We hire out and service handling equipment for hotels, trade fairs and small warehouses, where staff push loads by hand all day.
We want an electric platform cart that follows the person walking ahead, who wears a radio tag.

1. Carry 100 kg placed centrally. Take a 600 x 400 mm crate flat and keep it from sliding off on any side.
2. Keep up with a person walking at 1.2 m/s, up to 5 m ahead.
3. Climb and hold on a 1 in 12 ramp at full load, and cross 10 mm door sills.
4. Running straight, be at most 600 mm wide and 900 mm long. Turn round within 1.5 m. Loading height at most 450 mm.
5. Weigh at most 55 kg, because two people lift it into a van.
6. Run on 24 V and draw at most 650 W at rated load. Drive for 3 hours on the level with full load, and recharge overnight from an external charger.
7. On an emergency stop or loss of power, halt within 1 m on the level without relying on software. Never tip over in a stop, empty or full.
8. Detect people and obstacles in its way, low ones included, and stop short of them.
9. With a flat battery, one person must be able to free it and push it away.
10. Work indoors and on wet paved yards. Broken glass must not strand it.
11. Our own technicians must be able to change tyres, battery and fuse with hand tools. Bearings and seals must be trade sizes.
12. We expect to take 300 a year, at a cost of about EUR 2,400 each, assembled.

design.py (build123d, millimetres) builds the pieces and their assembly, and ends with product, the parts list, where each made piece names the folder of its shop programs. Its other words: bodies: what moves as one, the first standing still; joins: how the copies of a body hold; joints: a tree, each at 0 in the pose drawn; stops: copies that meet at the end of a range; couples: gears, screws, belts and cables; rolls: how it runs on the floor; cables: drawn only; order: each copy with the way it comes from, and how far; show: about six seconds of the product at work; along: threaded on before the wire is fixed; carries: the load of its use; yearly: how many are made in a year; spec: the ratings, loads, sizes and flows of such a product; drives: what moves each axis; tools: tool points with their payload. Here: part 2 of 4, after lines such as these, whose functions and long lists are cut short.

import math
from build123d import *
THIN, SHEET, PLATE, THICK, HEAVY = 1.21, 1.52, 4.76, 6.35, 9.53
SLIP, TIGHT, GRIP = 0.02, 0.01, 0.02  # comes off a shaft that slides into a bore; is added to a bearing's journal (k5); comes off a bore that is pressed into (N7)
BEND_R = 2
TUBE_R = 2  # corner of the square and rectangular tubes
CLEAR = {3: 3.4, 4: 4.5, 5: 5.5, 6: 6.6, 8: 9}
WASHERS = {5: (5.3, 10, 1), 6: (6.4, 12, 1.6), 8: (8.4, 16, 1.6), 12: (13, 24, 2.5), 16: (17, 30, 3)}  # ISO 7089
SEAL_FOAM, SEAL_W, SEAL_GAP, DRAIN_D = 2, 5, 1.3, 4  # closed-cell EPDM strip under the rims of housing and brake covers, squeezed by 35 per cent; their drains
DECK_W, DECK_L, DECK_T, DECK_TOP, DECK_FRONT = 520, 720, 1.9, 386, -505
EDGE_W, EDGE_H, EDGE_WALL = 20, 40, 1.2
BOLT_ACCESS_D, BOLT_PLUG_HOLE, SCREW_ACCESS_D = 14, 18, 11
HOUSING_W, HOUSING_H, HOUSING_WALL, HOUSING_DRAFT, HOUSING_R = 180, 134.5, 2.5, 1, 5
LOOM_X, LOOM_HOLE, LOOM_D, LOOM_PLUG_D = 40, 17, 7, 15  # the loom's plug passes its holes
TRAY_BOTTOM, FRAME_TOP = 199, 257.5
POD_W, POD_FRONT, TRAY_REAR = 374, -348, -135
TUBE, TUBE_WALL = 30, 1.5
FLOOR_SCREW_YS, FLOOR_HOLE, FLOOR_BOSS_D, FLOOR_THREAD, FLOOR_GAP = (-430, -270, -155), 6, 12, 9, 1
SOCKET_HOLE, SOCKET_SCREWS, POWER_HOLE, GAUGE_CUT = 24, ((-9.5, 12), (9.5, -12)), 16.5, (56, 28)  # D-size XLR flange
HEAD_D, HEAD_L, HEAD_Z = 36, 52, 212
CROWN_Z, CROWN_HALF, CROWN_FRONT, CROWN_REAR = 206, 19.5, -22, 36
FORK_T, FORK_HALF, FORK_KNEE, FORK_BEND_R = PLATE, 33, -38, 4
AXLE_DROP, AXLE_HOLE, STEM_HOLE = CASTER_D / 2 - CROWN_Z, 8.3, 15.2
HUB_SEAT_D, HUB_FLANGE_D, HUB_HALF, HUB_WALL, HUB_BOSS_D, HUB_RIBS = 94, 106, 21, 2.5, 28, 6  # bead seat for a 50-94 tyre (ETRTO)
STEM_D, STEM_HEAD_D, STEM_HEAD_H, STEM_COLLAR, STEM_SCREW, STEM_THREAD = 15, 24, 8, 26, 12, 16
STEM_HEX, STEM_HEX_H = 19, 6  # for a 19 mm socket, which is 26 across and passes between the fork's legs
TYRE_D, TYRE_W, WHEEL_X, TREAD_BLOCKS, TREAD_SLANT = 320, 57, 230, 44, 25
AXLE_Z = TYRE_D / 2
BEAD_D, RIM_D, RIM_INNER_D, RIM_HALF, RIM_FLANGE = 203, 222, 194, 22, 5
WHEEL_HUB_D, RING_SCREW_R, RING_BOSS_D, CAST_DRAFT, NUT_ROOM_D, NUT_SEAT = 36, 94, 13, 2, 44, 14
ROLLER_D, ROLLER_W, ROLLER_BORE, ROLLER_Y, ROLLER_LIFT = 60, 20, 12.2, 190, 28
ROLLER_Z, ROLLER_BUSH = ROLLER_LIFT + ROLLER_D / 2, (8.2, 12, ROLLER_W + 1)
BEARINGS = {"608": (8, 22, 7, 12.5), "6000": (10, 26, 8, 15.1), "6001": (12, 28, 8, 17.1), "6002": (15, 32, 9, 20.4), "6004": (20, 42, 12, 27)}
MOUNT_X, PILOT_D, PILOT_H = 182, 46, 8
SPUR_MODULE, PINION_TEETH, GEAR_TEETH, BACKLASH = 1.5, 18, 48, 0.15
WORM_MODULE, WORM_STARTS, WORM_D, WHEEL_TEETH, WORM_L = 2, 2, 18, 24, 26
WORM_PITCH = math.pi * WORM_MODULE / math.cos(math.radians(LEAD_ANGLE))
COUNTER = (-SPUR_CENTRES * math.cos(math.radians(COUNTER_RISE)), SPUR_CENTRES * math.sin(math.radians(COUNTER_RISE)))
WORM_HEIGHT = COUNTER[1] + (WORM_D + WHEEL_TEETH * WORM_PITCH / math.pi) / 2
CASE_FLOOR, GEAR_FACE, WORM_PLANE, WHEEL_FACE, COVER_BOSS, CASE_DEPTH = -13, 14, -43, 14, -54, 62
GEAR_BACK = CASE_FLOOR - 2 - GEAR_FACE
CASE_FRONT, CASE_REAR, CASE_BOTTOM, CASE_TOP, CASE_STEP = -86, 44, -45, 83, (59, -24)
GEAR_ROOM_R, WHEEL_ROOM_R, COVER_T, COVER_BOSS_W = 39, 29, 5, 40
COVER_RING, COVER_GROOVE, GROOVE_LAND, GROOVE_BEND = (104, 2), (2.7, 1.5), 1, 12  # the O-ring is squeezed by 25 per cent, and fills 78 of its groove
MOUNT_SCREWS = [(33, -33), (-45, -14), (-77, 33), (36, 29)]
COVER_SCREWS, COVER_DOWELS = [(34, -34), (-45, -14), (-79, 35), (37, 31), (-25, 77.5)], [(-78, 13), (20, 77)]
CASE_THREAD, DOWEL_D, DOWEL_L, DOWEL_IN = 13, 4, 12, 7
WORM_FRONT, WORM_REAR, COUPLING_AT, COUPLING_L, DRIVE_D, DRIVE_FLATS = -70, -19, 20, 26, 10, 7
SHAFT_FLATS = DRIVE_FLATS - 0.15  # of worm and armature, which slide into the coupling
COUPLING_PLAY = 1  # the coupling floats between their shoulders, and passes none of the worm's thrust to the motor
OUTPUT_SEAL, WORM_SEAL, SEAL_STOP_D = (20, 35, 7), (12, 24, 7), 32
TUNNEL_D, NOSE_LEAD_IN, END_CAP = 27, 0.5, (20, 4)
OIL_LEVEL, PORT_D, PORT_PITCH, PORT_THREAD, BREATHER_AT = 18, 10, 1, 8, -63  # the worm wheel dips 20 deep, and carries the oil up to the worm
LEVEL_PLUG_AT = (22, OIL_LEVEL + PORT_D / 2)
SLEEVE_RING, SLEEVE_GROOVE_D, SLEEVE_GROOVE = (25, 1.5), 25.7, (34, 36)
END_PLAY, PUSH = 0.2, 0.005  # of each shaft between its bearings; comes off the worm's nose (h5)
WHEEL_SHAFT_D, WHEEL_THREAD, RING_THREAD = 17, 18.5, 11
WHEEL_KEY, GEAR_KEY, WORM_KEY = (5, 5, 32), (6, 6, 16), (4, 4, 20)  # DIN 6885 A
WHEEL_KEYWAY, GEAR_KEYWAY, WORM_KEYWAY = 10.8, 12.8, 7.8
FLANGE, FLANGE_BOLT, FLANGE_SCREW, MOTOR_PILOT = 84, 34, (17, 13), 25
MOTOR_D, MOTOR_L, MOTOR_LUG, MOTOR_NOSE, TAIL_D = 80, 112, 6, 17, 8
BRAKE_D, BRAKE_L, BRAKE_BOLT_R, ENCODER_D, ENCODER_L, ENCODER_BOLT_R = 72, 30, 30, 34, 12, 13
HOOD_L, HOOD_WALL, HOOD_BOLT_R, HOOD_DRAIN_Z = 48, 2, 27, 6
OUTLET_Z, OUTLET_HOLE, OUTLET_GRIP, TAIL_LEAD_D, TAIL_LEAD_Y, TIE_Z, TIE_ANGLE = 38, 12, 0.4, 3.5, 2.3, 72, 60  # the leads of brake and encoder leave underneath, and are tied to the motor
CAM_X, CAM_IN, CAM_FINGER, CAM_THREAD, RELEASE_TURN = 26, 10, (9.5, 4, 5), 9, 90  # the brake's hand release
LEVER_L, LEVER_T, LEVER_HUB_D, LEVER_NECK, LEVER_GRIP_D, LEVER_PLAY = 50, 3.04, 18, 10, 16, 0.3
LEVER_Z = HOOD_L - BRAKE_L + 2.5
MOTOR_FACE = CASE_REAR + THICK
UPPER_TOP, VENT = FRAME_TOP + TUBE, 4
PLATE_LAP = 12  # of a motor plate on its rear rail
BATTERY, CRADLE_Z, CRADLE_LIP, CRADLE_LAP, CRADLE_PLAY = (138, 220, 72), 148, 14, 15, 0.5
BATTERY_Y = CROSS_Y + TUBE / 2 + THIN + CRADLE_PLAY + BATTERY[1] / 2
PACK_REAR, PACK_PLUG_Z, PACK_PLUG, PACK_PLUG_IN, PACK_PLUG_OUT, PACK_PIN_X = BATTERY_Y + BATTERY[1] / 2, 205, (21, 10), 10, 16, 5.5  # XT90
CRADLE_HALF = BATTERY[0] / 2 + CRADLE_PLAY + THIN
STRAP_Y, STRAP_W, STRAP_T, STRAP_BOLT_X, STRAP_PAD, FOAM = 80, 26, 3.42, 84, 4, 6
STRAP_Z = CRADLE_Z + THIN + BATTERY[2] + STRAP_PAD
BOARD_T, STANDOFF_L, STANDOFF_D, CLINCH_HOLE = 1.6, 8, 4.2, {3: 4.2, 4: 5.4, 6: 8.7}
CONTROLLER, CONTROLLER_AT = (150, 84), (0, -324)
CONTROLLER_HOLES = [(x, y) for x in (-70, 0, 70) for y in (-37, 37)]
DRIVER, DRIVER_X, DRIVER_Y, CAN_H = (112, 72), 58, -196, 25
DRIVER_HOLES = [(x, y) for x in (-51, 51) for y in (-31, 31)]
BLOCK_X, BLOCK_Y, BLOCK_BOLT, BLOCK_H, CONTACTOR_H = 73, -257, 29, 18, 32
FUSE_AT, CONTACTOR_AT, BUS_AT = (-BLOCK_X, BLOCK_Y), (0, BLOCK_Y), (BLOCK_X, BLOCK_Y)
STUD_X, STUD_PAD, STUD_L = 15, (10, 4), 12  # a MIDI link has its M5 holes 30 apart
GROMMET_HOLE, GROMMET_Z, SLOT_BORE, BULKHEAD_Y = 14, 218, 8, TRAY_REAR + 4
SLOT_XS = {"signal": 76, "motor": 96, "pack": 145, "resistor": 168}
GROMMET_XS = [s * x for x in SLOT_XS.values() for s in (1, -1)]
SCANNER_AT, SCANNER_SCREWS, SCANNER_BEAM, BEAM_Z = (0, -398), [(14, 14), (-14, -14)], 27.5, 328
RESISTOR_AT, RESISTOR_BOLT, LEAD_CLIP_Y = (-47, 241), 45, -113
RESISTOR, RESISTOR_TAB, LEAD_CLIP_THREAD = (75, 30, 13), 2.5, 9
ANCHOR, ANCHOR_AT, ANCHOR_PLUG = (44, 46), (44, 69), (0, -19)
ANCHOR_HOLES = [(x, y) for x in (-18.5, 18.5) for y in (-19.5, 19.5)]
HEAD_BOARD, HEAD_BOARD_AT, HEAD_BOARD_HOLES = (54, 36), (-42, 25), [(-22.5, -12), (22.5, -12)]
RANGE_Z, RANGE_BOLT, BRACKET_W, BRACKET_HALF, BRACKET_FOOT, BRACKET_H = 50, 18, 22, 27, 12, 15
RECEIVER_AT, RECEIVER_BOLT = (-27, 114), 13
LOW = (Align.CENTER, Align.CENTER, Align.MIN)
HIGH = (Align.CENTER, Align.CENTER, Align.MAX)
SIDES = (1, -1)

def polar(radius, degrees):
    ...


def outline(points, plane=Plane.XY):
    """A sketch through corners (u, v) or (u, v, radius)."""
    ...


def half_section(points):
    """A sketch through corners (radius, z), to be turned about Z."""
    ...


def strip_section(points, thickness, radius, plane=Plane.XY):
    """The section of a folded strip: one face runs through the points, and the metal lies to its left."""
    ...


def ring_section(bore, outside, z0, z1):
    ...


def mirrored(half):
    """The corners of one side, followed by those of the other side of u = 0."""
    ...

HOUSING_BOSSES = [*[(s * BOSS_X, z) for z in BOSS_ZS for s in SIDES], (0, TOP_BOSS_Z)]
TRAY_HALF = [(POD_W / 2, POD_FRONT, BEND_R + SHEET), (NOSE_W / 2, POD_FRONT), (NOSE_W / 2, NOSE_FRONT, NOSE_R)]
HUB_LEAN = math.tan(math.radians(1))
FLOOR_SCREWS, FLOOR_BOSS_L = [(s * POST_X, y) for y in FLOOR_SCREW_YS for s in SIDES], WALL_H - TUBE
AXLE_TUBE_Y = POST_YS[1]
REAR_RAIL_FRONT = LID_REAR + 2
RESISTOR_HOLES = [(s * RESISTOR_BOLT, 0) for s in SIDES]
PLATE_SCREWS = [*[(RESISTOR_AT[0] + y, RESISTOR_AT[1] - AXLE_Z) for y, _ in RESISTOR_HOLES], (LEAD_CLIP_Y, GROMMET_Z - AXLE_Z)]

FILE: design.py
def make_motor_plate():
    """The gearbox's pilot rises into the slot, which guides it onto its four screws. Behind it, two struts carry the anti-tip roller."""
    top, lap, slot, rear, tip = UPPER_TOP - TUBE_R - AXLE_Z, FRAME_TOP + PLATE_LAP - AXLE_Z, PILOT_D / 2 + 0.2, CASE_REAR + 2, ROLLER_Z - AXLE_Z
    with BuildPart() as p:
        with BuildSketch():
            add(outline([(TRAY_REAR, TRAY_BOTTOM - AXLE_Z), (CASE_FRONT - 8, TRAY_BOTTOM - AXLE_Z, 10), (-50, -25, 8), (-slot - 3, -25), (-slot, -22), (slot, -40), (slot + 3, -43),
                         (rear, -43, 20), (ROLLER_Y + 12, tip - 16, 11), (ROLLER_Y + 12, tip + 7, 11), (rear, 60, 20), (rear, top - 30, 20), (AXLE_TUBE_Y + TUBE / 2, top),
                         (AXLE_TUBE_Y - TUBE / 2, top), (AXLE_TUBE_Y - TUBE, lap, 10), (REAR_RAIL_FRONT, lap), (TRAY_REAR, FRAME_TOP - AXLE_Z)]))
            add(outline([(rear + 6, -31, 8), (ROLLER_Y - 5, tip + 5, 6), (rear + 6, 37, 8)]), mode=Mode.SUBTRACT)
            Circle(slot, mode=Mode.SUBTRACT)
            Rectangle(2 * slot, 50, align=(Align.CENTER, Align.MAX), mode=Mode.SUBTRACT)
            for places, diameter in ((MOUNT_SCREWS, CLEAR[6]), (PLATE_SCREWS, CLEAR[4]), ([(ROLLER_Y, tip)], AXLE_HOLE)):
                with Locations(*places):
                    Circle(diameter / 2, mode=Mode.SUBTRACT)
        extrude(amount=THICK)
    return p.part


DRIVERS = [(s * DRIVER_X, DRIVER_Y) for s in SIDES]
FLOOR_STANDOFFS = [(CONTROLLER_AT[0] + x, CONTROLLER_AT[1] + y) for x, y in CONTROLLER_HOLES] + [(a + x, b + y) for a, b in DRIVERS for x, y in DRIVER_HOLES]
FLOOR_NUTS = [(x + s * BLOCK_BOLT, y) for x, y in (FUSE_AT, CONTACTOR_AT, BUS_AT) for s in SIDES]


def make_floor():
    """It carries the boards, and comes off downward once their leads are unplugged through the hatch. Its rear edge is folded up into a bulkhead, from whose slots the cables lift with their grommets and plugs."""
    bulkhead = [(TRAY_REAR - 5, 0), (BULKHEAD_Y, 0), (BULKHEAD_Y, FRAME_TOP - TUBE - FLOOR_GAP - TRAY_BOTTOM)]
    with BuildPart() as p:
        extrude(outline(mirrored([(POD_W / 2, TRAY_REAR - FLOOR_GAP), *TRAY_HALF])), THIN, dir=(0, 0, 1))
        extrude(strip_section(bulkhead, THIN, BEND_R, Plane.YZ), MOUNT_X - FLOOR_GAP, both=True)
        with Locations(*FLOOR_SCREWS):
            Cylinder(FLOOR_HOLE / 2, 2 * THIN, mode=Mode.SUBTRACT)
        with Locations(*FLOOR_STANDOFFS):
            Cylinder(STANDOFF_D / 2, 2 * THIN, mode=Mode.SUBTRACT)
        with Locations(*FLOOR_NUTS):
            Cylinder(CLINCH_HOLE[4] / 2, 2 * THIN, mode=Mode.SUBTRACT)
        with Locations(*[(x, BULKHEAD_Y, GROMMET_Z - TRAY_BOTTOM) for x in GROMMET_XS]):
            Cylinder(GROMMET_HOLE / 2, 2 * THIN, rotation=(90, 0, 0), mode=Mode.SUBTRACT)
            Box(GROMMET_HOLE, 2 * THIN, GROMMET_HOLE, align=LOW, mode=Mode.SUBTRACT)
    return p.part


def make_battery_cradle():
    """It hangs by two ears, and by a front wall that is lapped on the cross tube and keeps it from swaying. With the strap off, the pack lifts over the rear lip and slides out."""
    front, rear = (BATTERY_Y + s * (BATTERY[1] / 2 + CRADLE_PLAY + THIN) for s in (-1, 1))
    wall, high, tab = FRAME_TOP - TUBE + CRADLE_LAP - CRADLE_Z, FRAME_TOP - CRADLE_Z, STRAP_Z - CRADLE_Z
    side = [(front + 5, -1), (rear - 5, -1), (rear - 5, 30, 5), (STRAP_Y + STRAP_W / 2, tab - 12), (STRAP_Y - STRAP_W / 2, tab - 12), (AXLE_TUBE_Y + 30, tab - 12, 10), (AXLE_TUBE_Y + 12, high),
            (AXLE_TUBE_Y - 12, high), (AXLE_TUBE_Y - 36, 45, 10), (front + 5, 20, 5)]
    with BuildPart() as p:
        extrude(strip_section([(-CRADLE_HALF, high), (-CRADLE_HALF, 0), (CRADLE_HALF, 0), (CRADLE_HALF, high)], THIN, BEND_R, Plane.XZ), BATTERY[1], both=True)
        extrude(outline(side, Plane.YZ), 2 * CRADLE_HALF, both=True, mode=Mode.INTERSECT)
        extrude(strip_section([(front, wall), (front, 0), (rear, 0), (rear, CRADLE_LIP)], THIN, BEND_R, Plane.YZ), CRADLE_HALF - 10, both=True)
        ear = extrude(strip_section([(CRADLE_HALF, tab - 14), (CRADLE_HALF, tab - THIN), (STRAP_BOLT_X + 11, tab - THIN)], THIN, BEND_R, Plane.XZ.offset(-STRAP_Y)), STRAP_W / 2, both=True)
        mirror(ear, Plane.YZ)
        with Locations(*[(s * STRAP_BOLT_X, STRAP_Y, tab) for s in SIDES]):
            Cylinder(CLINCH_HOLE[6] / 2, 2 * THIN, mode=Mode.SUBTRACT)
    return p.part


def make_battery_strap():
    with BuildPart() as p:
        with BuildSketch():
            RectangleRounded(2 * STRAP_BOLT_X + 22, STRAP_W, 4)
            with GridLocations(2 * STRAP_BOLT_X, 0, 2, 1):
                Circle(CLEAR[6] / 2, mode=Mode.SUBTRACT)
        extrude(amount=STRAP_T)
    return p.part


def make_strap_pad():
    """The strap squeezes it by a third."""
    with BuildPart() as p:
        Box(BATTERY[0] - 8, STRAP_W, FOAM, align=HIGH)
    return p.part


# ---------------------------------------------------------------- inside the control housing

RECEIVER_HOLES, RANGE_HOLES = [(s * RECEIVER_BOLT, 0) for s in SIDES], [(0, s * RANGE_BOLT) for s in SIDES]
COVER_STANDOFFS = [(a + x, b + y) for (a, b), holes in ((ANCHOR_AT, ANCHOR_HOLES), (HEAD_BOARD_AT, HEAD_BOARD_HOLES), (RECEIVER_AT, RECEIVER_HOLES)) for x, y in holes]


def make_back_cover():
    """Welded to the deck's front tube; the boards stay on it when the housing is taken off."""
    with BuildPart() as p:
        with BuildSketch():
            RectangleRounded(HOUSING_W, HOUSING_H, 2, align=(Align.CENTER, Align.MIN))
            for places, diameter in ((HOUSING_BOSSES, CLEAR[5]), (COVER_STANDOFFS, STANDOFF_D), ([(LOOM_X, EDGE_H / 2)], LOOM_HOLE)):
                with Locations(*places):
                    Circle(diameter / 2, mode=Mode.SUBTRACT)
        extrude(amount=SHEET)
    return p.part


def make_sensor_bracket():
    hat = mirrored([(-BRACKET_HALF - BRACKET_FOOT, 0), (-BRACKET_HALF, 0), (-BRACKET_HALF, BRACKET_H - SHEET)])
    with BuildPart() as p:
        extrude(strip_section(hat, SHEET, BEND_R, Plane.YZ), BRACKET_W / 2, both=True)
        with Locations((0, 0, BRACKET_H)), Locations(*RANGE_HOLES):
            Cylinder(CLINCH_HOLE[3] / 2, 2 * SHEET, mode=Mode.SUBTRACT)
    return p.part


def bare_board(size, holes):
    with BuildPart() as p:
        with BuildSketch():
            Rectangle(*size)
            with Locations(*holes):
                Circle(3.2 / 2, mode=Mode.SUBTRACT)
        extrude(amount=BOARD_T)
    return p.part


def make_controller_board():
    return bare_board(CONTROLLER, CONTROLLER_HOLES)


def make_driver_board():
    return bare_board(DRIVER, DRIVER_HOLES)


def make_head_board():
    return bare_board(HEAD_BOARD, HEAD_BOARD_HOLES)


# ---------------------------------------------------------------- caster stem, spacers and bush

STEM_SEAT = HEAD_Z - CROWN_Z
STEM_TOP = STEM_SEAT + HEAD_L
STEM_STEP, STEM_NUT = STEM_TOP - 1.5, STEM_TOP + WASHERS[STEM_SCREW][2]
STEM_FOOT, STEM_END = -FORK_T - STEM_HEAD_H, STEM_NUT + STEM_THREAD
STEM_PROFILE = [(STEM_HEAD_D / 2, STEM_FOOT), (STEM_HEAD_D / 2, -FORK_T), ((STEM_D - SLIP) / 2, -FORK_T), ((STEM_D - SLIP) / 2, STEM_STEP - 0.5), (STEM_D / 2 - 0.5, STEM_STEP),
                (STEM_SCREW / 2, STEM_STEP), (STEM_SCREW / 2, STEM_END - 1.2), (STEM_SCREW / 2 - 1.2, STEM_END)]
STEM_SPACER = (15.5, 20, HEAD_L - 2 * BEARINGS["6002"][2])
COLLAR_PROFILE = [(STEM_COLLAR / 2, 0), (STEM_COLLAR / 2, STEM_SEAT - 1.5), (STEM_SPACER[1] / 2, STEM_SEAT - 1.5), (STEM_SPACER[1] / 2, STEM_SEAT)]
HUB_SPACER = (8.2, 12, 2 * (HUB_HALF - BEARINGS["608"][2]))
AXLE_SPACER = (8.2, 12, FORK_HALF - FORK_T - HUB_HALF)


def shaft(profile):
    """A solid shaft through corners (radius, z) from one end to the other."""
    return half_section([(0, profile[0][1]), *profile, (0, profile[-1][1])])


def make_stem():
    """Its flanged hexagon lies under the fork's crown, where a socket holds it while the wheel is out. The nut clamps crown, collar, inner rings and spacer, so the shank has no step or weld where it is bent."""
    with BuildPart() as p:
        revolve(shaft(STEM_PROFILE), Axis.Z)
        with BuildSketch(Plane.XY.offset(STEM_FOOT)):
            Circle(STEM_HEAD_D)
            RegularPolygon(STEM_HEX / 2, 6, major_radius=False, mode=Mode.SUBTRACT)
        extrude(amount=STEM_HEX_H, mode=Mode.SUBTRACT)
    return p.part


def make_stem_collar():
    with BuildPart() as p:
        revolve(half_section([*COLLAR_PROFILE, (STEM_SPACER[0] / 2, STEM_SEAT), (STEM_SPACER[0] / 2, 0)]), Axis.Z)
    return p.part


def spacer(bore, outside, length):
    with BuildPart() as p:
        revolve(ring_section(bore, outside, 0, length), Axis.Z)
    return p.part


def make_stem_spacer():
    return spacer(*STEM_SPACER)


def make_hub_spacer():
    return spacer(*HUB_SPACER)


def make_axle_spacer():
    return spacer(*AXLE_SPACER)


def make_roller_bush():
    return spacer(*ROLLER_BUSH)


# ---------------------------------------------------------------- gearbox

CASE_OUTLINE = [(CASE_REAR, CASE_TOP, 3), (CASE_FRONT, CASE_TOP, 6), (CASE_FRONT, 8, 30), (-15, CASE_BOTTOM, 45), (CASE_REAR, CASE_BOTTOM, 12)]
WORM_AXIS = Plane((0, WORM_HEIGHT, WORM_PLANE), (0, 1, 0), (1, 0, 0))
FLANGE_SCREWS = [(s * FLANGE_SCREW[0], e * FLANGE_SCREW[1]) for s in SIDES for e in SIDES]
FLANGE_BOLTS = [(s * FLANGE_BOLT, e * FLANGE_BOLT) for s in SIDES for e in SIDES]
COVER_FACE = -CASE_DEPTH
MAIN_END = CASE_FLOOR + BEARINGS["6004"][2]
RELIEF = 1  # room behind a bearing's inner ring
WHEEL_BACK = WHEEL_X - RIM_HALF - MOUNT_X
WHEEL_SHOULDER = WHEEL_BACK - WASHERS[16][2]
WHEEL_NUT = WHEEL_X + NUT_SEAT - MOUNT_X
WHEEL_KEY_Z, GEAR_KEY_Z, WORM_KEY_Z = (WHEEL_BACK + WHEEL_NUT - 1) / 2, (GEAR_BACK + CASE_FLOOR) / 2, WORM_PLANE + 1


def gear_room(more=0.0, waist=4.0):
    """The outline round both wheels, or one that lies so much further out."""
    with BuildSketch() as sketch:
        Circle(GEAR_ROOM_R + more)
        with Locations(COUNTER):
            Circle(WHEEL_ROOM_R + more)
        offset(amount=waist)
        offset(amount=-waist)
    return sketch.sketch


def groove_line(part):
    """A line along the groove for the cover's O-ring: 0 is its inner wall, 1 its outer."""
    return gear_room(GROOVE_LAND + part * COVER_GROOVE[0], GROOVE_BEND - part * COVER_GROOVE[0])


def seat(bearing, mouth, way, play=0.0):
    """The section of a bearing's seat (H7) with its lead-in and the relief behind the inner ring; it opens at z = mouth and runs the given way."""
    r, width = BEARINGS[bearing][1] / 2, BEARINGS[bearing][2] + play
    return half_section([(a, mouth + way * z) for a, z in ((0, 0), (r + 0.4, 0), (r, 0.4), (r, width), (r - 3, width), (r - 3, width + RELIEF), (0, width + RELIEF))])


def gear_case(left):
    """The nose bearing slides freely down the worm's tunnel to a seat of its own width; it is driven out again through the end cap's bore."""
    front, rear = BEARINGS["6000"], BEARINGS["6001"]
    with BuildPart() as p:
        extrude(outline(CASE_OUTLINE), CASE_DEPTH, dir=(0, 0, -1))
        Cylinder(PILOT_D / 2, PILOT_H, align=LOW)
        chamfer(p.edges().group_by(Axis.Z)[-1], 0.4)
        with Locations((0, *CASE_STEP)):
            Box(3 * CASE_TOP, CASE_TOP, CASE_DEPTH, align=(Align.CENTER, Align.MIN, Align.MIN), mode=Mode.SUBTRACT)
        extrude(Plane.XY.offset(CASE_FLOOR) * gear_room(), -CASE_DEPTH, mode=Mode.SUBTRACT)
        extrude(Plane.XY.offset(COVER_FACE) * (groove_line(1) - groove_line(0)), COVER_GROOVE[1], dir=(0, 0, 1), mode=Mode.SUBTRACT)
        main, shoulder, seal_floor = BEARINGS["6004"][1] / 2, MAIN_END, PILOT_H - OUTPUT_SEAL[2]
        revolve(half_section([(0, CASE_FLOOR), (main + 0.4, CASE_FLOOR), (main, CASE_FLOOR + 0.4), (main, shoulder), (SEAL_STOP_D / 2, shoulder),
                              (SEAL_STOP_D / 2, seal_floor), (OUTPUT_SEAL[1] / 2, seal_floor), (OUTPUT_SEAL[1] / 2, PILOT_H - 0.4), (OUTPUT_SEAL[1] / 2 + 0.4, PILOT_H), (0, PILOT_H)]), Axis.Z, mode=Mode.SUBTRACT)
        with Locations(COUNTER):
            add(revolve(seat("6001", CASE_FLOOR, 1), Axis.Z, mode=Mode.PRIVATE), mode=Mode.SUBTRACT)
        nose, floor, cap = (front[1] - GRIP) / 2, WORM_FRONT - front[2], END_CAP[0] / 2
        worm_way = revolve(shaft([(cap + 0.4, CASE_FRONT), (cap, CASE_FRONT + 0.4), (cap, floor), (nose, floor), (nose, WORM_FRONT), (TUNNEL_D / 2, WORM_FRONT + NOSE_LEAD_IN), (TUNNEL_D / 2, WORM_REAR),
                                  (rear[1] / 2, WORM_REAR), (rear[1] / 2, CASE_REAR - 0.4), (rear[1] / 2 + 0.4, CASE_REAR)]), Axis.Z, mode=Mode.PRIVATE)
        add(WORM_AXIS * worm_way, mode=Mode.SUBTRACT)
        with Locations(Plane((BREATHER_AT, CASE_TOP, WORM_PLANE), z_dir=(0, 1, 0))):
            Cylinder(PORT_D / 2, CASE_TOP - WORM_HEIGHT, align=HIGH, mode=Mode.SUBTRACT)
        with Locations(WORM_AXIS.offset(CASE_REAR)), Locations(*FLANGE_SCREWS):
            Cylinder(5 / 2, CASE_THREAD - 2, align=HIGH, mode=Mode.SUBTRACT)
        with Locations(*MOUNT_SCREWS):
            Cylinder(6 / 2, CASE_THREAD, align=HIGH, mode=Mode.SUBTRACT)
        with Locations((0, 0, -CASE_DEPTH)):
            with Locations(*COVER_SCREWS):
                Cylinder(5 / 2, CASE_THREAD, align=LOW, mode=Mode.SUBTRACT)
            with Locations(*COVER_DOWELS):
                Cylinder((DOWEL_D - GRIP) / 2, DOWEL_IN + 1, align=LOW, mode=Mode.SUBTRACT)
        if not left:
            mirror(about=Plane.YZ, mode=Mode.REPLACE)
    return p.part


def make_left_gear_case():
    return gear_case(True)


def make_right_gear_case():
    return gear_case(False)


def gear_cover(left):
    """It is screwed down metal to metal, so the O-ring's squeeze doesn't depend on the screws' spacing."""
    with BuildPart() as p:
        extrude(outline(CASE_OUTLINE, Plane.XY.offset(COVER_FACE)), COVER_T, dir=(0, 0, -1))
        with BuildSketch(Plane.XY.offset(COVER_FACE)):
            SlotCenterPoint((COUNTER[0] / 2, COUNTER[1] / 2), COUNTER, COVER_BOSS_W)
        extrude(amount=COVER_BOSS - COVER_FACE)
        for bearing, place in (("6002", (0, 0)), ("6001", COUNTER)):
            with Locations(place):
                add(revolve(seat(bearing, COVER_BOSS, -1, END_PLAY), Axis.Z, mode=Mode.PRIVATE), mode=Mode.SUBTRACT)
        for places, diameter in ((COVER_SCREWS, CLEAR[5]), (COVER_DOWELS, DOWEL_D + 0.03), ([LEVEL_PLUG_AT], PORT_D)):
            with Locations(*[(x, y, COVER_FACE) for x, y in places]):
                Cylinder(diameter / 2, COVER_T, align=HIGH, mode=Mode.SUBTRACT)
        if not left:
            mirror(about=Plane.YZ, mode=Mode.REPLACE)
    return p.part


def make_left_gear_cover():
    return gear_cover(True)


def make_right_gear_cover():
    return gear_cover(False)


def make_cover_ring():
    """A round O-ring, as it lies in the case's groove."""
    path = groove_line(0.5).wire()
    with BuildPart() as p:
        with BuildSketch(Plane(path @ 0, z_dir=path % 0)):
            Circle(COVER_RING[1] / 2)
        sweep(path=path)
    return p.part


def teeth(module, count, helix=0.0, turn=0.0):
    """An involute outline of 20 degrees, with a tooth at the angle turn."""
    stretch = 1 / math.cos(math.radians(helix))
    pitch, pressure = module * stretch * count / 2, math.atan(math.tan(math.radians(20)) * stretch)
    base, tip, root = pitch * math.cos(pressure), pitch + module, pitch - 1.25 * module
    involute = lambda a: math.tan(a) - a
    half = lambda r: math.degrees(math.pi / 2 / count - BACKLASH / 4 / pitch + involute(pressure) - involute(math.acos(min(base / r, 1))))
    low, step = max(base, root), 360 / count
    with BuildSketch() as sketch:
        with BuildLine():
            for k in range(count):
                at = turn + k * step
                for s in SIDES:
                    ThreePointArc(*[polar(r, at + s * half(r)) for r in (low, (low + tip) / 2, tip)])
                    if low > root:
                        Line(polar(root, at + s * half(low)), polar(low, at + s * half(low)))
                ThreePointArc(polar(tip, at - half(tip)), polar(tip, at), polar(tip, at + half(tip)))
                Line(polar(root, at + half(low)), polar(root, at + step - half(low)))
        make_face()
    return sketch.sketch


def key_seat(key, keyway, z):
    """The slot in a shaft for a round-ended key."""
    with BuildSketch(Plane((keyway - 0.3 - key[1], 0, z), (0, 0, 1), (1, 0, 0))) as sketch:
        SlotOverall(key[2], key[0])
    return sketch.sketch


def keyed_bore(bore, key, keyway, z0, z1):
    with BuildPart() as p:
        revolve(shaft([(bore / 2 + 0.4, z0), (bore / 2, z0 + 0.4), (bore / 2, z1 - 0.4), (bore / 2 + 0.4, z1)]), Axis.Z)
        with Locations((0, 0, z0)):
            Box(keyway, key[0], z1 - z0, align=(Align.MIN, Align.CENTER, Align.MIN))
    return p.part


INNER_END = COVER_BOSS - BEARINGS["6002"][2]
SEAT_R = {name: (sizes[0] + TIGHT) / 2 for name, sizes in BEARINGS.items()}
OUTPUT_TRACK_R, WORM_TRACK_R = (OUTPUT_SEAL[0] - SLIP) / 2, (WORM_SEAL[0] - SLIP) / 2  # the bearings slide over the seals' tracks
OUTPUT_PROFILE = [(7, INNER_END), (SEAT_R["6002"], INNER_END + 0.5), (SEAT_R["6002"], COVER_BOSS), (10, COVER_BOSS), (10, GEAR_BACK - 4), (13, GEAR_BACK - 4), (13, GEAR_BACK),
                  (SEAT_R["6004"], GEAR_BACK), (SEAT_R["6004"], MAIN_END), (OUTPUT_TRACK_R, MAIN_END), (OUTPUT_TRACK_R, WHEEL_SHOULDER - 0.5), (9.7, WHEEL_SHOULDER),
                  ((WHEEL_SHAFT_D - SLIP) / 2, WHEEL_SHOULDER), ((WHEEL_SHAFT_D - SLIP) / 2, WHEEL_NUT - 1.5), (WHEEL_SHAFT_D / 2 - 0.5, WHEEL_NUT - 1),
                  (6, WHEEL_NUT - 1), (6, WHEEL_NUT + WHEEL_THREAD - 1.2), (4.8, WHEEL_NUT + WHEEL_THREAD)]


def make_output_shaft():
    """From bar that is sold hardened and tempered."""
    with BuildPart() as p:
        revolve(shaft(OUTPUT_PROFILE), Axis.Z)
        extrude(key_seat(GEAR_KEY, GEAR_KEYWAY, GEAR_KEY_Z), GEAR_KEY[1], mode=Mode.SUBTRACT)
        extrude(key_seat(WHEEL_KEY, WHEEL_KEYWAY, WHEEL_KEY_Z), WHEEL_KEY[1], mode=Mode.SUBTRACT)
    return p.part


GEAR_HUB_D, GEAR_BORE = 27, 20


def make_output_gear():
    with BuildPart() as p:
        extrude(Plane.XY.offset(GEAR_BACK) * teeth(SPUR_MODULE, GEAR_TEETH, turn=180 / GEAR_TEETH), GEAR_FACE, dir=(0, 0, 1))
        with Locations((0, 0, CASE_FLOOR)):
            Cylinder(GEAR_HUB_D / 2, 3, align=HIGH)
        add(keyed_bore(GEAR_BORE, GEAR_KEY, GEAR_KEYWAY, GEAR_BACK, CASE_FLOOR), mode=Mode.SUBTRACT)
    return p.part


PINION_Z = (GEAR_BACK - 1, CASE_FLOOR - 1)
COUNTER_ENDS = (COVER_BOSS - BEARINGS["6001"][2], CASE_FLOOR + BEARINGS["6001"][2])
COUNTER_PROFILE = [(5.5, COUNTER_ENDS[0]), (SEAT_R["6001"], COUNTER_ENDS[0] + 0.5), (SEAT_R["6001"], PINION_Z[0]), (8.5, PINION_Z[0]), (8.5, CASE_FLOOR),
                   (SEAT_R["6001"], CASE_FLOOR), (SEAT_R["6001"], COUNTER_ENDS[1] - 0.5), (5.5, COUNTER_ENDS[1])]


def make_countershaft():
    with BuildPart() as p:
        revolve(shaft(COUNTER_PROFILE), Axis.Z)
        extrude(Plane.XY.offset(PINION_Z[0]) * teeth(SPUR_MODULE, PINION_TEETH), PINION_Z[1] - PINION_Z[0], dir=(0, 0, 1))
        extrude(key_seat(WORM_KEY, WORM_KEYWAY, WORM_KEY_Z), WORM_KEY[1], mode=Mode.SUBTRACT)
    return p.part


WORM_WHEEL_HUB = [(8.5, COVER_BOSS), (8.5, COVER_BOSS + 1), (11, COVER_BOSS + 1), (11, PINION_Z[0])]


WHEEL_R = WHEEL_TEETH * WORM_PITCH / math.tau
WORM_CENTRES, WHEEL_OUTSIDE, HOB_R = WHEEL_R + WORM_D / 2, WHEEL_R + 1.5 * WORM_MODULE, WORM_D / 2 + 1.25 * WORM_MODULE


def flank_point(z, radius, flank):
    """How far a hob of the worm's shape cuts to one side as it rolls through the wheel, at this radius and z off the middle plane."""
    shallow, deep, angles = WORM_CENTRES - radius, math.sqrt(HOB_R**2 - z**2), []
    for depth in (shallow + (deep - shallow) * k / 60 for k in range(61)):
        half = WORM_PITCH / 4 + BACKLASH / 4 - (math.hypot(depth, z) - WORM_D / 2) * math.tan(math.radians(20))
        edge = flank * half + WORM_STARTS * WORM_PITCH * math.atan2(z, depth) / math.tau
        swing = math.acos(min((WORM_CENTRES - depth) / radius, 1))
        angles += [s * swing - (s * radius * math.sin(swing) - edge) / WHEEL_R for s in SIDES]
    return polar(radius, math.degrees(max(angles) if flank > 0 else min(angles)))


def tooth_gap(z):
    root = WORM_CENTRES - math.sqrt(HOB_R**2 - z**2)
    first, second = ([flank_point(z, root + (WHEEL_OUTSIDE + 0.4 - root) * part, flank) for part in (0, 0.08, 0.25, 0.5, 0.75, 1)] for flank in SIDES)
    with BuildSketch(Plane.XY.offset(WORM_PLANE + z)) as sketch:
        with BuildLine():
            Spline(first)
            Line(first[-1], second[-1])
            Spline(second[::-1])
            Line(second[0], first[0])
        make_face()
    return sketch.sketch


def make_worm_wheel():
    """Throated round its right-handed worm, so that the teeth touch along lines: 190 MPa at the rated torque, 290 at the peak, where CuSn12 bears 425."""
    with BuildPart() as p:
        revolve(shaft(WORM_WHEEL_HUB), Axis.Z)
        with Locations((0, 0, WORM_PLANE)):
            Cylinder(WHEEL_OUTSIDE, WHEEL_FACE)
            Torus(WORM_CENTRES, WORM_D / 2 - WORM_MODULE, mode=Mode.SUBTRACT)
        gap = loft([tooth_gap((WHEEL_FACE + 1) * k / 6) for k in range(-3, 4)], mode=Mode.PRIVATE)
        with PolarLocations(0, WHEEL_TEETH, 180 / WHEEL_TEETH):
            add(gap, mode=Mode.SUBTRACT)
        add(keyed_bore(12, WORM_KEY, WORM_KEYWAY, COVER_BOSS, PINION_Z[0]), mode=Mode.SUBTRACT)
    return p.part

WORM_TIP, WORM_ROOT, WORM_LEAD = WORM_D / 2 + WORM_MODULE, WORM_D / 2 - 1.25 * WORM_MODULE, WORM_STARTS * WORM_PITCH
WORM_SPAN = (COUNTER[0] - WORM_L / 2, COUNTER[0] + WORM_L / 2)
WORM_SHOULDER = COUPLING_AT - COUPLING_PLAY
WORM_END = WORM_SHOULDER + COUPLING_L / 2 - 0.5
WORM_GROOVE = WORM_PITCH / 2 + BACKLASH - 2.5 * WORM_MODULE * math.tan(math.radians(20))  # its width at the root
WORM_NOSE_R, WORM_JOURNAL_END = (BEARINGS["6000"][0] - PUSH) / 2, WORM_REAR + BEARINGS["6001"][2]
WORM_PROFILE = [(4.5, WORM_FRONT - 8), (WORM_NOSE_R, WORM_FRONT - 7.5), (WORM_NOSE_R, WORM_FRONT), (WORM_ROOT - 0.1, WORM_FRONT), (WORM_ROOT - 0.1, WORM_SPAN[0]), (WORM_TIP, WORM_SPAN[0]), (WORM_TIP, WORM_SPAN[1]),
                (WORM_ROOT - 0.1, WORM_SPAN[1]), (WORM_ROOT - 0.1, WORM_REAR - 2), (8, WORM_REAR - 2), (8, WORM_REAR), (SEAT_R["6001"], WORM_REAR), (SEAT_R["6001"], WORM_JOURNAL_END),
                (WORM_TRACK_R, WORM_JOURNAL_END), (WORM_TRACK_R, WORM_SHOULDER - 0.5), (5.7, WORM_SHOULDER),
                (DRIVE_D / 2, WORM_SHOULDER), (DRIVE_D / 2, WORM_END - 0.5), (DRIVE_D / 2 - 0.5, WORM_END)]


def drive_flats(z0, z1, across=DRIVE_FLATS):
    """What is cut from a shaft's end to leave two flats for the coupling."""
    with BuildPart() as p:
        with Locations(*[(s * (across + DRIVE_D) / 2, 0, z0) for s in SIDES]):
            Box(DRIVE_D, 2 * DRIVE_D, z1 - z0, align=LOW)
    return p.part


def make_worm():
    flare = (WORM_TIP + 0.5 - WORM_ROOT) * math.tan(math.radians(20))
    section = [(WORM_ROOT, -WORM_GROOVE / 2), (WORM_TIP + 0.5, -WORM_GROOVE / 2 - flare), (WORM_TIP + 0.5, WORM_GROOVE / 2 + flare), (WORM_ROOT, WORM_GROOVE / 2)]
    with BuildPart() as p:
        revolve(shaft(WORM_PROFILE), Axis.Z)
        groove = sweep(half_section(section), Edge.make_helix(WORM_LEAD, WORM_LEAD, WORM_D / 2), is_frenet=True, mode=Mode.PRIVATE)
        blank = Cylinder(WORM_TIP + 1, WORM_L + 2, mode=Mode.PRIVATE)
        for k in range(-4, 3):
            add(Pos(0, 0, COUNTER[0]) * (Rot(0, 0, 180) * Pos(0, 0, k * WORM_PITCH) * groove & blank), mode=Mode.SUBTRACT)
        add(drive_flats(WORM_SHOULDER, WORM_END, SHAFT_FLATS), mode=Mode.SUBTRACT)
    return p.part


SLEEVE_FRONT, SLEEVE_R, SLEEVE_BORE = WORM_JOURNAL_END + END_PLAY, (BEARINGS["6001"][1] - 2 * SLIP) / 2, 21.5
SLEEVE_OUTSIDE = [(SLEEVE_R - 0.5, SLEEVE_FRONT), (SLEEVE_R, SLEEVE_FRONT + 0.5), (SLEEVE_R, CASE_REAR), (MOTOR_PILOT / 2 - SLIP, CASE_REAR), (MOTOR_PILOT / 2 - SLIP, CASE_REAR + 2), (MOTOR_PILOT / 2 - 0.5, CASE_REAR + 2.5)]
SLEEVE_INSIDE = [(WORM_SEAL[1] / 2 + 0.4, SLEEVE_FRONT), (WORM_SEAL[1] / 2, SLEEVE_FRONT + 0.4), (WORM_SEAL[1] / 2, SLEEVE_FRONT + WORM_SEAL[2] + 1), (SLEEVE_BORE / 2, SLEEVE_FRONT + WORM_SEAL[2] + 1), (SLEEVE_BORE / 2, CASE_REAR + 2.5)]


def make_worm_sleeve():
    """It takes the worm's rearward thrust, carries the lip seal and an O-ring, and centres the motor flange."""
    with BuildPart() as p:
        revolve(half_section([*SLEEVE_OUTSIDE, *reversed(SLEEVE_INSIDE)]), Axis.Z)
        revolve(ring_section(SLEEVE_GROOVE_D, 2 * SLEEVE_R + 1, *SLEEVE_GROOVE), Axis.Z, mode=Mode.SUBTRACT)
    return p.part


SUNK_M5 = 11.2  # ISO 10642


def make_motor_flange():
    with BuildPart() as p:
        with BuildSketch():
            RectangleRounded(FLANGE, FLANGE, 8)
            Circle(MOTOR_PILOT / 2, mode=Mode.SUBTRACT)
            with Locations(*FLANGE_BOLTS):
                Circle(5 / 2, mode=Mode.SUBTRACT)
        extrude(amount=THICK)
        with Locations((0, 0, THICK)), Locations(*FLANGE_SCREWS):
            CounterSinkHole(CLEAR[5] / 2, SUNK_M5 / 2, counter_sink_angle=90)
    return p.part


BRAKE_BOLTS = [polar(BRAKE_BOLT_R, a) for a in (60, 180, 300)]
ENCODER_BOLTS = [(0, s * ENCODER_BOLT_R) for s in SIDES]
HOOD_BOLTS = [(0, s * HOOD_BOLT_R) for s in SIDES]


def brake_cover_body(inset=0.0):
    """The cup with its two screw wells, or with an inset the room inside it."""
    r = MOTOR_D / 2 - inset
    with BuildPart() as p:
        revolve(half_section([(0, SEAL_GAP), (r, SEAL_GAP), (r - (HOOD_L - inset) * HUB_LEAN, HOOD_L - inset, 3.5 - inset), (0, HOOD_L - inset)]), Axis.Z)
        with Locations(*[(x, y, BRAKE_L + HOOD_WALL - inset) for x, y in HOOD_BOLTS]):
            Cone(4.5 + inset, 4.9 + inset, HOOD_L - BRAKE_L, align=LOW, mode=Mode.SUBTRACT)
    return p.part


HOOD_HOLES = [(HOOD_DRAIN_Z, DRAIN_D), (OUTLET_Z, OUTLET_HOLE)]


def brake_cover_shell():
    """As moulded: its end has holes for the screws and for the grommet round the release cam."""
    with BuildPart() as p:
        add(brake_cover_body())
        add(brake_cover_body(HOOD_WALL), mode=Mode.SUBTRACT)
        with Locations(*[(x, y, BRAKE_L) for x, y in HOOD_BOLTS]):
            Cylinder(CLEAR[4] / 2, HOOD_WALL, align=LOW, mode=Mode.SUBTRACT)
        with Locations((CAM_X, 0, HOOD_L)):
            Cylinder(GROMMET_HOLE / 2, HOOD_WALL, align=HIGH, mode=Mode.SUBTRACT)
    return p.part


def make_brake_cover():
    """Shut on top; the leads' outlet and the drain are underneath."""
    with BuildPart() as p:
        add(brake_cover_shell())
        for z, diameter in HOOD_HOLES:
            with Locations((-MOTOR_D / 2, 0, z)):
                Cylinder(diameter / 2, 4 * HOOD_WALL, rotation=(0, 90, 0), mode=Mode.SUBTRACT)
    return p.part


def make_brake_seal():
    """Stuck on the motor's end, under the cover's rim."""
    return spacer(BRAKE_D + 1, BRAKE_D + 1 + 2 * SEAL_W, SEAL_FOAM)


def make_release_lever():
    """Upright, the cart drives; laid over by a quarter turn, the brake stays off and the cart is pushed."""
    with BuildPart() as p:
        with BuildSketch():
            Circle(LEVER_HUB_D / 2)
            Rectangle(LEVER_L, LEVER_NECK, align=(Align.MIN, Align.CENTER))
            with Locations((LEVER_L, 0)):
                Circle(LEVER_GRIP_D / 2)
            offset(amount=LEVER_NECK)
            offset(amount=-LEVER_NECK)
        extrude(amount=LEVER_T)
        with BuildSketch():
            Circle((DRIVE_D + LEVER_PLAY) / 2)
            Rectangle(DRIVE_FLATS + LEVER_PLAY, LEVER_HUB_D, mode=Mode.INTERSECT)
        extrude(amount=LEVER_T, mode=Mode.SUBTRACT)
    return p.part



TAIL_END, TAIL_FLAT = MOTOR_L + BRAKE_L + ENCODER_L - 2, 3.4
MOTOR_LEAD_Z, BRUSH_ANGLE = MOTOR_L - 14, 65
CAM_END, MICROSWITCH = LEVER_Z + LEVER_T - 0.3, (6, 13, 7)


def tail_section(play=0.0):
    with BuildSketch() as sketch:
        Circle(TAIL_D / 2 + play)
        with Locations((TAIL_FLAT + play, 0)):
            Rectangle(TAIL_D, TAIL_D, align=(Align.MIN, Align.CENTER), mode=Mode.SUBTRACT)
    return sketch.sketch


def make_motor_stator():
    """Flange, magnet can and brush end"""
    r = MOTOR_D / 2
    with BuildPart() as p:
        with BuildSketch():
            RectangleRounded(FLANGE, FLANGE, 8)
            with Locations(*FLANGE_BOLTS):
                Circle(CLEAR[5] / 2, mode=Mode.SUBTRACT)
        extrude(amount=MOTOR_LUG)
        revolve(shaft([(MOTOR_PILOT / 2 - 0.5, -3), (MOTOR_PILOT / 2 - SLIP, -2.5), (MOTOR_PILOT / 2 - SLIP, 1), (r, 1), (r, MOTOR_L - 26), (r + 1, MOTOR_L - 26), (r + 1, MOTOR_L)]), Axis.Z)
        with Locations((0, 0, MOTOR_LEAD_Z)):
            Cylinder(9, MOTOR_D + 14, rotation=(90, BRUSH_ANGLE, 0))
            Box(r + 6, 18, 12, align=(Align.MIN, Align.CENTER, Align.CENTER))
        revolve(shaft([(5.05, -3), (5.05, 12), (28, 12), (28, 82), (33, 82), (33, MOTOR_L - 14), (5.05, MOTOR_L - 14), (5.05, MOTOR_L)]), Axis.Z, mode=Mode.SUBTRACT)
        with Locations(*[(x, y, MOTOR_L) for x, y in BRAKE_BOLTS]):
            Cylinder(4 / 2, 8, align=HIGH, mode=Mode.SUBTRACT)
    return p.part


def make_motor_armature():
    """Shaft, winding, stack and commutator"""
    with BuildPart() as p:
        revolve(shaft([(DRIVE_D / 2 - 0.5, -MOTOR_NOSE), (DRIVE_D / 2, 0.5 - MOTOR_NOSE), (DRIVE_D / 2, 12.1), (8, 12.1), (8, 15), (22, 15), (24, 25), (27.4, 25), (27.4, 70), (24, 70), (22, 80),
                       (13, 80), (13, MOTOR_L - 17), (8, MOTOR_L - 17), (8, MOTOR_L - 14.1), (DRIVE_D / 2, MOTOR_L - 14.1), (DRIVE_D / 2, MOTOR_L + 1)]), Axis.Z)
        extrude(Plane.XY.offset(MOTOR_L) * tail_section(), TAIL_END - MOTOR_L)
        add(drive_flats(-MOTOR_NOSE, COUPLING_AT + COUPLING_L - MOTOR_FACE, SHAFT_FLATS), mode=Mode.SUBTRACT)
    return p.part


def make_coupling():
    with BuildPart() as p:
        Cylinder(DRIVE_D / 2 + SLIP, COUPLING_L, align=LOW)
        add(drive_flats(0, COUPLING_L), mode=Mode.SUBTRACT)
        hole = p.part
        Cylinder(DRIVE_D, COUPLING_L, align=LOW)
        add(hole, mode=Mode.SUBTRACT)
    return p.part


def make_brake_body():
    """Coil, springs and pressure plate. On its back are the microswitch, which the cam's finger holds closed while the brake can act, and the pin that ends the cam's turn"""
    reach, width, height = CAM_FINGER
    with BuildPart() as p:
        revolve(half_section([(24, 0), (BRAKE_D / 2, 0), (BRAKE_D / 2, BRAKE_L), (6, BRAKE_L), (6, 8.1), (24, 8.1)]), Axis.Z)
        with Locations((CAM_X, 0, BRAKE_L)):
            Cylinder(DRIVE_D / 2 + 0.03, CAM_IN, align=HIGH, mode=Mode.SUBTRACT)
            with Locations((-width / 2, -DRIVE_D / 2 - 0.5)):
                Box(*MICROSWITCH, align=(Align.MAX, Align.MAX, Align.MIN))
            with Locations((reach - 2, width / 2 + 1.5)):
                Cylinder(1.5, height, align=LOW)
        with Locations(*BRAKE_BOLTS):
            Cylinder(CLEAR[4] / 2, BRAKE_L, align=LOW, mode=Mode.SUBTRACT)
        for places, diameter in ((ENCODER_BOLTS, 3), (HOOD_BOLTS, 4)):
            with Locations(*[(x, y, BRAKE_L) for x, y in places]):
                Cylinder(diameter / 2, 8, align=HIGH, mode=Mode.SUBTRACT)
    return p.part


def make_brake_cam():
    """A quarter turn lifts the pressure plate and takes the cam past centre, where the brake's springs hold it"""
    reach, width, height = CAM_FINGER
    with BuildPart() as p:
        revolve(shaft([(DRIVE_D / 2, -CAM_IN), (DRIVE_D / 2, CAM_END - 0.5), (DRIVE_D / 2 - 0.5, CAM_END)]), Axis.Z)
        with Locations((0, 0, 0.1)):
            Box(width, reach, height, align=(Align.CENTER, Align.MAX, Align.MIN))
        add(drive_flats(LEVER_Z, CAM_END), mode=Mode.SUBTRACT)
        with Locations((0, 0, CAM_END)):
            Cylinder(5 / 2, CAM_THREAD, align=HIGH, mode=Mode.SUBTRACT)
    return p.part


def tail_disc(diameter, length):
    with BuildPart() as p:
        Cylinder(diameter / 2, length, align=LOW)
        extrude(tail_section(0.01), length, mode=Mode.SUBTRACT)
    return p.part


def make_brake_disc():
    return tail_disc(47.8, 7)


def make_encoder_body():
    with BuildPart() as p:
        Cylinder(ENCODER_D / 2, ENCODER_L, align=LOW)
        Cylinder(9, ENCODER_L - 1.5, align=LOW, mode=Mode.SUBTRACT)
        with Locations(*ENCODER_BOLTS):
            Cylinder(CLEAR[3] / 2, ENCODER_L, align=LOW, mode=Mode.SUBTRACT)
    return p.part


def make_encoder_hub():
    return tail_disc(17.8, 9)


def plug_section(plane, more=0.0):
    """Two corners are cut off, so that it fits one way only."""
    w, h = PACK_PLUG[0] / 2 + more, PACK_PLUG[1] / 2 + more
    return outline([(w, -h), (w, h), (3 - w, h), (-w, h - 3), (-w, 3 - h), (3 - w, -h)], plane)


def make_battery():
    with BuildPart() as p:
        Box(*BATTERY, align=LOW)
        chamfer(p.edges(), 2.5)
        extrude(plug_section(Plane((0, BATTERY[1] / 2, PACK_PLUG_Z - CRADLE_Z - THIN), (1, 0, 0), (0, 1, 0))), PACK_PLUG_IN, dir=(0, -1, 0), mode=Mode.SUBTRACT)
    return p.part


def make_battery_plug():
    """A rib seals it in the pack's socket; the leads and their pins run through it."""
    with BuildPart() as p:
        extrude(plug_section(Plane.XY), PACK_PLUG_IN, dir=(0, 0, -1))
        extrude(plug_section(Plane.XY.offset(-4), 0.9), 2, dir=(0, 0, 1))
        extrude(plug_section(Plane.XY, 0.8), PACK_PLUG_OUT, dir=(0, 0, 1))
        with GridLocations(2 * PACK_PIN_X, 0, 2, 1):
            Cylinder(5 / 2, 2 * PACK_PLUG_OUT, mode=Mode.SUBTRACT)
    return p.part


def terminal_block(width, height):
    """A body on two feet, with two M5 studs on top. Each has thread for a fuse link, three ring lugs, washer and nut; the lugs count as part of their leads"""
    with BuildPart() as p:
        with BuildSketch():
            SlotOverall(2 * BLOCK_BOLT + 12, 16)
            with GridLocations(2 * BLOCK_BOLT, 0, 2, 1):
                Circle(CLEAR[4] / 2, mode=Mode.SUBTRACT)
        extrude(amount=4)
        with BuildSketch():
            RectangleRounded(2 * BLOCK_BOLT - 10, width, 3)
        extrude(amount=height)
        with Locations(*[(s * STUD_X, 0, height) for s in SIDES]):
            Cylinder(STUD_PAD[0] / 2, STUD_PAD[1], align=LOW)
            Cylinder(5 / 2, STUD_PAD[1] + STUD_L, align=LOW)
    return p.part


def make_fuse():
    """The holder, with the link between its studs."""
    with BuildPart() as p:
        add(terminal_block(22, BLOCK_H))
        with Locations((0, 0, BLOCK_H + STUD_PAD[1])):
            Box(41, 12, 0.8, align=HIGH)
            Box(16, 12, 6)
    return p.part


def make_contactor():
    return terminal_block(40, CONTACTOR_H)


def make_minus_bus():
    return terminal_block(18, BLOCK_H)


def make_brake_resistor():
    with BuildPart() as p:
        Box(*RESISTOR, align=LOW)
        chamfer(p.edges().group_by(Axis.Z)[-1].filter_by(Axis.X), 2)
        with BuildSketch():
            Rectangle(2 * RESISTOR_BOLT + 10, RESISTOR[1])
            with Locations(*RESISTOR_HOLES):
                Circle(CLEAR[4] / 2, mode=Mode.SUBTRACT)
        extrude(amount=RESISTOR_TAB)
    return p.part


def make_roller():
    r, hub = ROLLER_D / 2, ROLLER_BORE / 2
    side = [(hub, ROLLER_W / 2), (hub + 4, ROLLER_W / 2), (hub + 5, 3), (r - 10, 3), (r - 9, ROLLER_W / 2), (r, ROLLER_W / 2, 4)]
    with BuildPart() as p:
        revolve(half_section([*side, *[(a[0], -a[1], *a[2:]) for a in reversed(side)]]), Axis.Z)
    return p.part


def make_level_plug():
    """DIN 908, with its sealing ring."""
    return screw(PORT_D, PORT_THREAD, [(PORT_D / 2, 0), (7, 0), (7, 4)], 5, 5)


def make_breather():
    with BuildPart() as p:
        extrude(hexagon(13), 6)
        revolve(shaft([(PORT_D / 2, -PORT_THREAD), (PORT_D / 2, 7), (5.5, 7), (5.5, 13, 2)]), Axis.Z)
        Cylinder(2, PORT_THREAD, align=HIGH, mode=Mode.SUBTRACT)
    return p.part


def make_end_cap():
    r, width = END_CAP[0] / 2, END_CAP[1]
    with BuildPart() as p:
        revolve(half_section([(0, 0), (r, 0), (r, width - 0.5), (r - 0.5, width), (r - 1.5, width), (r - 1.5, 1.2), (0, 1.2)]), Axis.Z)
    return p.part


LOOM_SOCKET_H, LOOM_SOCKET_DEPTH, LOOM_PLUG_IN, LOOM_PLUG_L = 12, 12, 8, 40  # M12 x 1 to IEC 61076-2-101


def make_loom_socket():
    """It is put in from inside; the lid's underside is z = 0."""
    with BuildPart() as p:
        extrude(hexagon(19), -4)
        revolve(shaft([(7, -LOOM_SOCKET_DEPTH), (7, 0), (16 / 2, 0), (16 / 2, LOOM_SOCKET_H)]), Axis.Z)
        with Locations((0, 0, LOOM_SOCKET_H)):
            Cylinder(12 / 2, LOOM_PLUG_IN + 1, align=HIGH, mode=Mode.SUBTRACT)
    return p.part


def make_loom_plug():
    r = LOOM_PLUG_D / 2
    with BuildPart() as p:
        revolve(shaft([(12 / 2 - 0.6, -LOOM_PLUG_IN), (12 / 2, 0.6 - LOOM_PLUG_IN), (12 / 2, 0), (r, 0), (r, 10), (r - 1, 11), (r - 1, 28), (LOOM_D / 2 + 1, LOOM_PLUG_L)]), Axis.Z)
    return p.part


def make_scanner():
    with BuildPart() as p:
        with BuildSketch():
            RectangleRounded(38, 38, 5)
        extrude(amount=20)
        revolve(shaft([(17.5, 20), (17.5, SCANNER_BEAM + 7.5, 2)]), Axis.Z)
        with Locations(*SCANNER_SCREWS):
            Cylinder(3 / 2, 7, align=LOW, mode=Mode.SUBTRACT)
    return p.part


def make_range_sensor():
    with BuildPart() as p:
        with BuildSketch():
            SlotOverall(2 * RANGE_BOLT + 8, 12, rotation=90)
            with Locations(*RANGE_HOLES):
                Circle(CLEAR[3] / 2, mode=Mode.SUBTRACT)
        extrude(amount=3)
        with BuildSketch():
            RectangleRounded(18, 29, 6)
        extrude(amount=12)
        with Locations(*[(0, s * 7, 12) for s in SIDES]):
            Cylinder(5.5, 2, mode=Mode.SUBTRACT)
    return p.part


def make_anchor():
    """Its two antennas lie half a wavelength apart: the phase between them gives the tag's bearing, the time of flight its distance."""
    with BuildPart() as p:
        add(bare_board(ANCHOR, ANCHOR_HOLES))
        with Locations((0, -6, BOARD_T)):
            Box(26, 16, 3, align=LOW)
        with Locations((0, 9.5, BOARD_T)), GridLocations(23, 0, 2, 1):
            Box(12, 12, 2, align=LOW)
    return p.part


def make_receiver():
    with BuildPart() as p:
        Box(2 * RECEIVER_BOLT + 8, 18, BOARD_T, align=LOW)
        Box(2 * RECEIVER_BOLT - 8, 16, 8, align=LOW)
        with Locations(*RECEIVER_HOLES):
            Cylinder(CLEAR[3] / 2, 10, mode=Mode.SUBTRACT)
    return p.part


SWITCH_DEPTH, SWITCH_THREAD = 26, 12


def panel_switch(thread, head):
    """A panel switch: the panel's face is z = 0, and head is the outline above it."""
    with BuildPart() as p:
        revolve(shaft([(thread / 2 - 1.5, -SWITCH_DEPTH), (thread / 2 - 1.5, -SWITCH_THREAD), (thread / 2, -SWITCH_THREAD), (thread / 2, 0), *head]), Axis.Z)
    return p.part


def make_stop_switch():
    return panel_switch(16, [(10.5, 0), (10.5, 5), (9, 7), (6, 7), (6, 10)])


def make_stop_mushroom():
    with BuildPart() as p:
        revolve(shaft([(8, 10), (16, 13), (16, 19.5, 3), (6, 21)]), Axis.Z)
    return p.part


def make_mode_button():
    return panel_switch(19, [(11, 0), (11, 1), (9.5, 2.5), (7.5, 2.5), (7.5, 1.5), (6.5, 1.5), (6.5, 2.5)])


def make_power_button():
    return panel_switch(16, [(9.5, 0), (9.5, 1), (8.5, 2), (6.5, 2), (6.5, 1.2), (5.5, 1.2), (5.5, 2)])


def make_charge_socket():
    """With its dust cap shut; the cap has a hinge above and a tab below."""
    with BuildPart() as p:
        with BuildSketch():
            RectangleRounded(26, 31, 3)
            with Locations(*SOCKET_SCREWS):
                Circle(CLEAR[3] / 2, mode=Mode.SUBTRACT)
        extrude(amount=2.5)
        revolve(shaft([(SOCKET_HOLE / 2 - 0.2, -22), (SOCKET_HOLE / 2 - 0.2, 2), (11, 2), (11, 5.5, 1.5)]), Axis.Z)
        with Locations((0, 12, 4)):
            Cylinder(2.2, 10, rotation=(0, 90, 0))
        with Locations((0, -12, 4)):
            Box(8, 6, 1.4, align=LOW)
    return p.part


GAUGE_LCD, GAUGE_DEPTH = (48, 13, 1), 14


def make_gauge():
    width, height = GAUGE_CUT[0] - 0.3, GAUGE_CUT[1] - 0.3
    with BuildPart() as p:
        with BuildSketch():
            RectangleRounded(width + 5, height + 5, 2)
        extrude(amount=1.5)
        Box(width - 8, height, GAUGE_DEPTH, align=HIGH)
        catch = extrude(outline([(width / 2 - 5, -GAUGE_DEPTH), (width / 2, -GAUGE_DEPTH), (width / 2, -5), (width / 2 + 0.7, -SHEET - 0.05), (width / 2, -SHEET - 0.05), (width / 2, -0.3),
                                 (width / 2 - 1, -0.3), (width / 2 - 1, 2 - GAUGE_DEPTH), (width / 2 - 5, 2 - GAUGE_DEPTH)], Plane.XZ), 5, both=True)
        mirror(catch, Plane.YZ)
        with Locations((0, -10.5, 1.5)), GridLocations(36, 0, 2, 1):
            Cylinder(2.5, 1, align=LOW)
        with Locations((0, 2, GAUGE_LCD[2])):
            Box(*GAUGE_LCD, align=HIGH, mode=Mode.SUBTRACT)
            Box(GAUGE_LCD[0] - 2, GAUGE_LCD[1] - 2, 1, align=LOW, mode=Mode.SUBTRACT)
    return p.part


def make_gauge_display():
    with BuildPart() as p:
        Box(*GAUGE_LCD, align=HIGH)
    return p.part


def grommet(hole, wall, cable, bores=((0, 0),)):
    """For a wall that lies from z = 0 up; each bore grips its cable."""
    r = hole / 2
    with BuildPart() as p:
        revolve(shaft([(r + 1, -2), (r + 1, 0), (r, 0), (r, wall), (r + 1, wall), (r + 1, wall + 2)]), Axis.Z)
        with Locations(*bores):
            Cylinder(cable / 2, 2 * (wall + 2), mode=Mode.SUBTRACT)
    return p.part


TIED_R = (MOTOR_D + TAIL_LEAD_D) / 2 + 0.1


def make_cable_tie():
    """Drawn tight round the motor's can and two leads, which lie on its x."""
    with BuildPart() as p:
        with BuildSketch(mode=Mode.PRIVATE) as bundle:
            Circle(MOTOR_D / 2)
            foot = polar(MOTOR_D / 2, 26)
            add(outline([(0, 0), (foot[0], -foot[1]), (TIED_R + TAIL_LEAD_D / 2, -TAIL_LEAD_D, 2), (TIED_R + TAIL_LEAD_D / 2, TAIL_LEAD_D, 2), foot]))
        extrude(offset(bundle.sketch, 1.3, mode=Mode.PRIVATE), 2.4, both=True)
        with Locations((-MOTOR_D / 2 - 2, 0)):
            Box(6, 7, 8)
        extrude(bundle.sketch, 4, both=True, mode=Mode.SUBTRACT)
    return p.part


def make_slot_grommet():
    """It slides down into a slot of the bulkhead, and its flat top meets the cross tube."""
    top = FRAME_TOP - TUBE - GROMMET_Z
    with BuildPart() as p:
        for r, z0, z1 in ((GROMMET_HOLE / 2 + 2, -2, 0), (GROMMET_HOLE / 2, 0, THIN), (GROMMET_HOLE / 2 + 2, THIN, THIN + 2)):
            with BuildSketch(Plane.XY.offset(z0)):
                Circle(r)
                Rectangle(2 * r, top, align=(Align.CENTER, Align.MIN))
                Circle(SLOT_BORE / 2, mode=Mode.SUBTRACT)
            extrude(amount=z1 - z0)
    return p.part


def make_hole_plug():
    """Its flange lies on the rib, flush with the deck, and has a notch for a screwdriver's blade."""
    r, flange = BOLT_ACCESS_D / 2, BOLT_PLUG_HOLE / 2 - 0.25
    with BuildPart() as p:
        revolve(shaft([(r - 0.5, -7), (r + 0.25, -6), (r + 0.25, -DECK_T), (flange, -DECK_T), (flange, 0)]), Axis.Z)
        with Locations((flange, 0)):
            Box(2.4, 4, DECK_T, align=HIGH, mode=Mode.SUBTRACT)
    return p.part


def make_lead_clip():
    """A ring that opens, on a threaded post."""
    reach = MOUNT_X - SLOT_XS["resistor"]
    with BuildPart() as p:
        Cylinder(4, reach - SLOT_BORE / 2, align=LOW)
        with BuildSketch(Plane.YZ):
            with Locations((0, reach)):
                Circle(SLOT_BORE / 2 + 1.5)
                Circle(SLOT_BORE / 2, mode=Mode.SUBTRACT)
        extrude(amount=3, both=True)
        Cylinder(4 / 2, LEAD_CLIP_THREAD, align=LOW, mode=Mode.SUBTRACT)
    return p.part
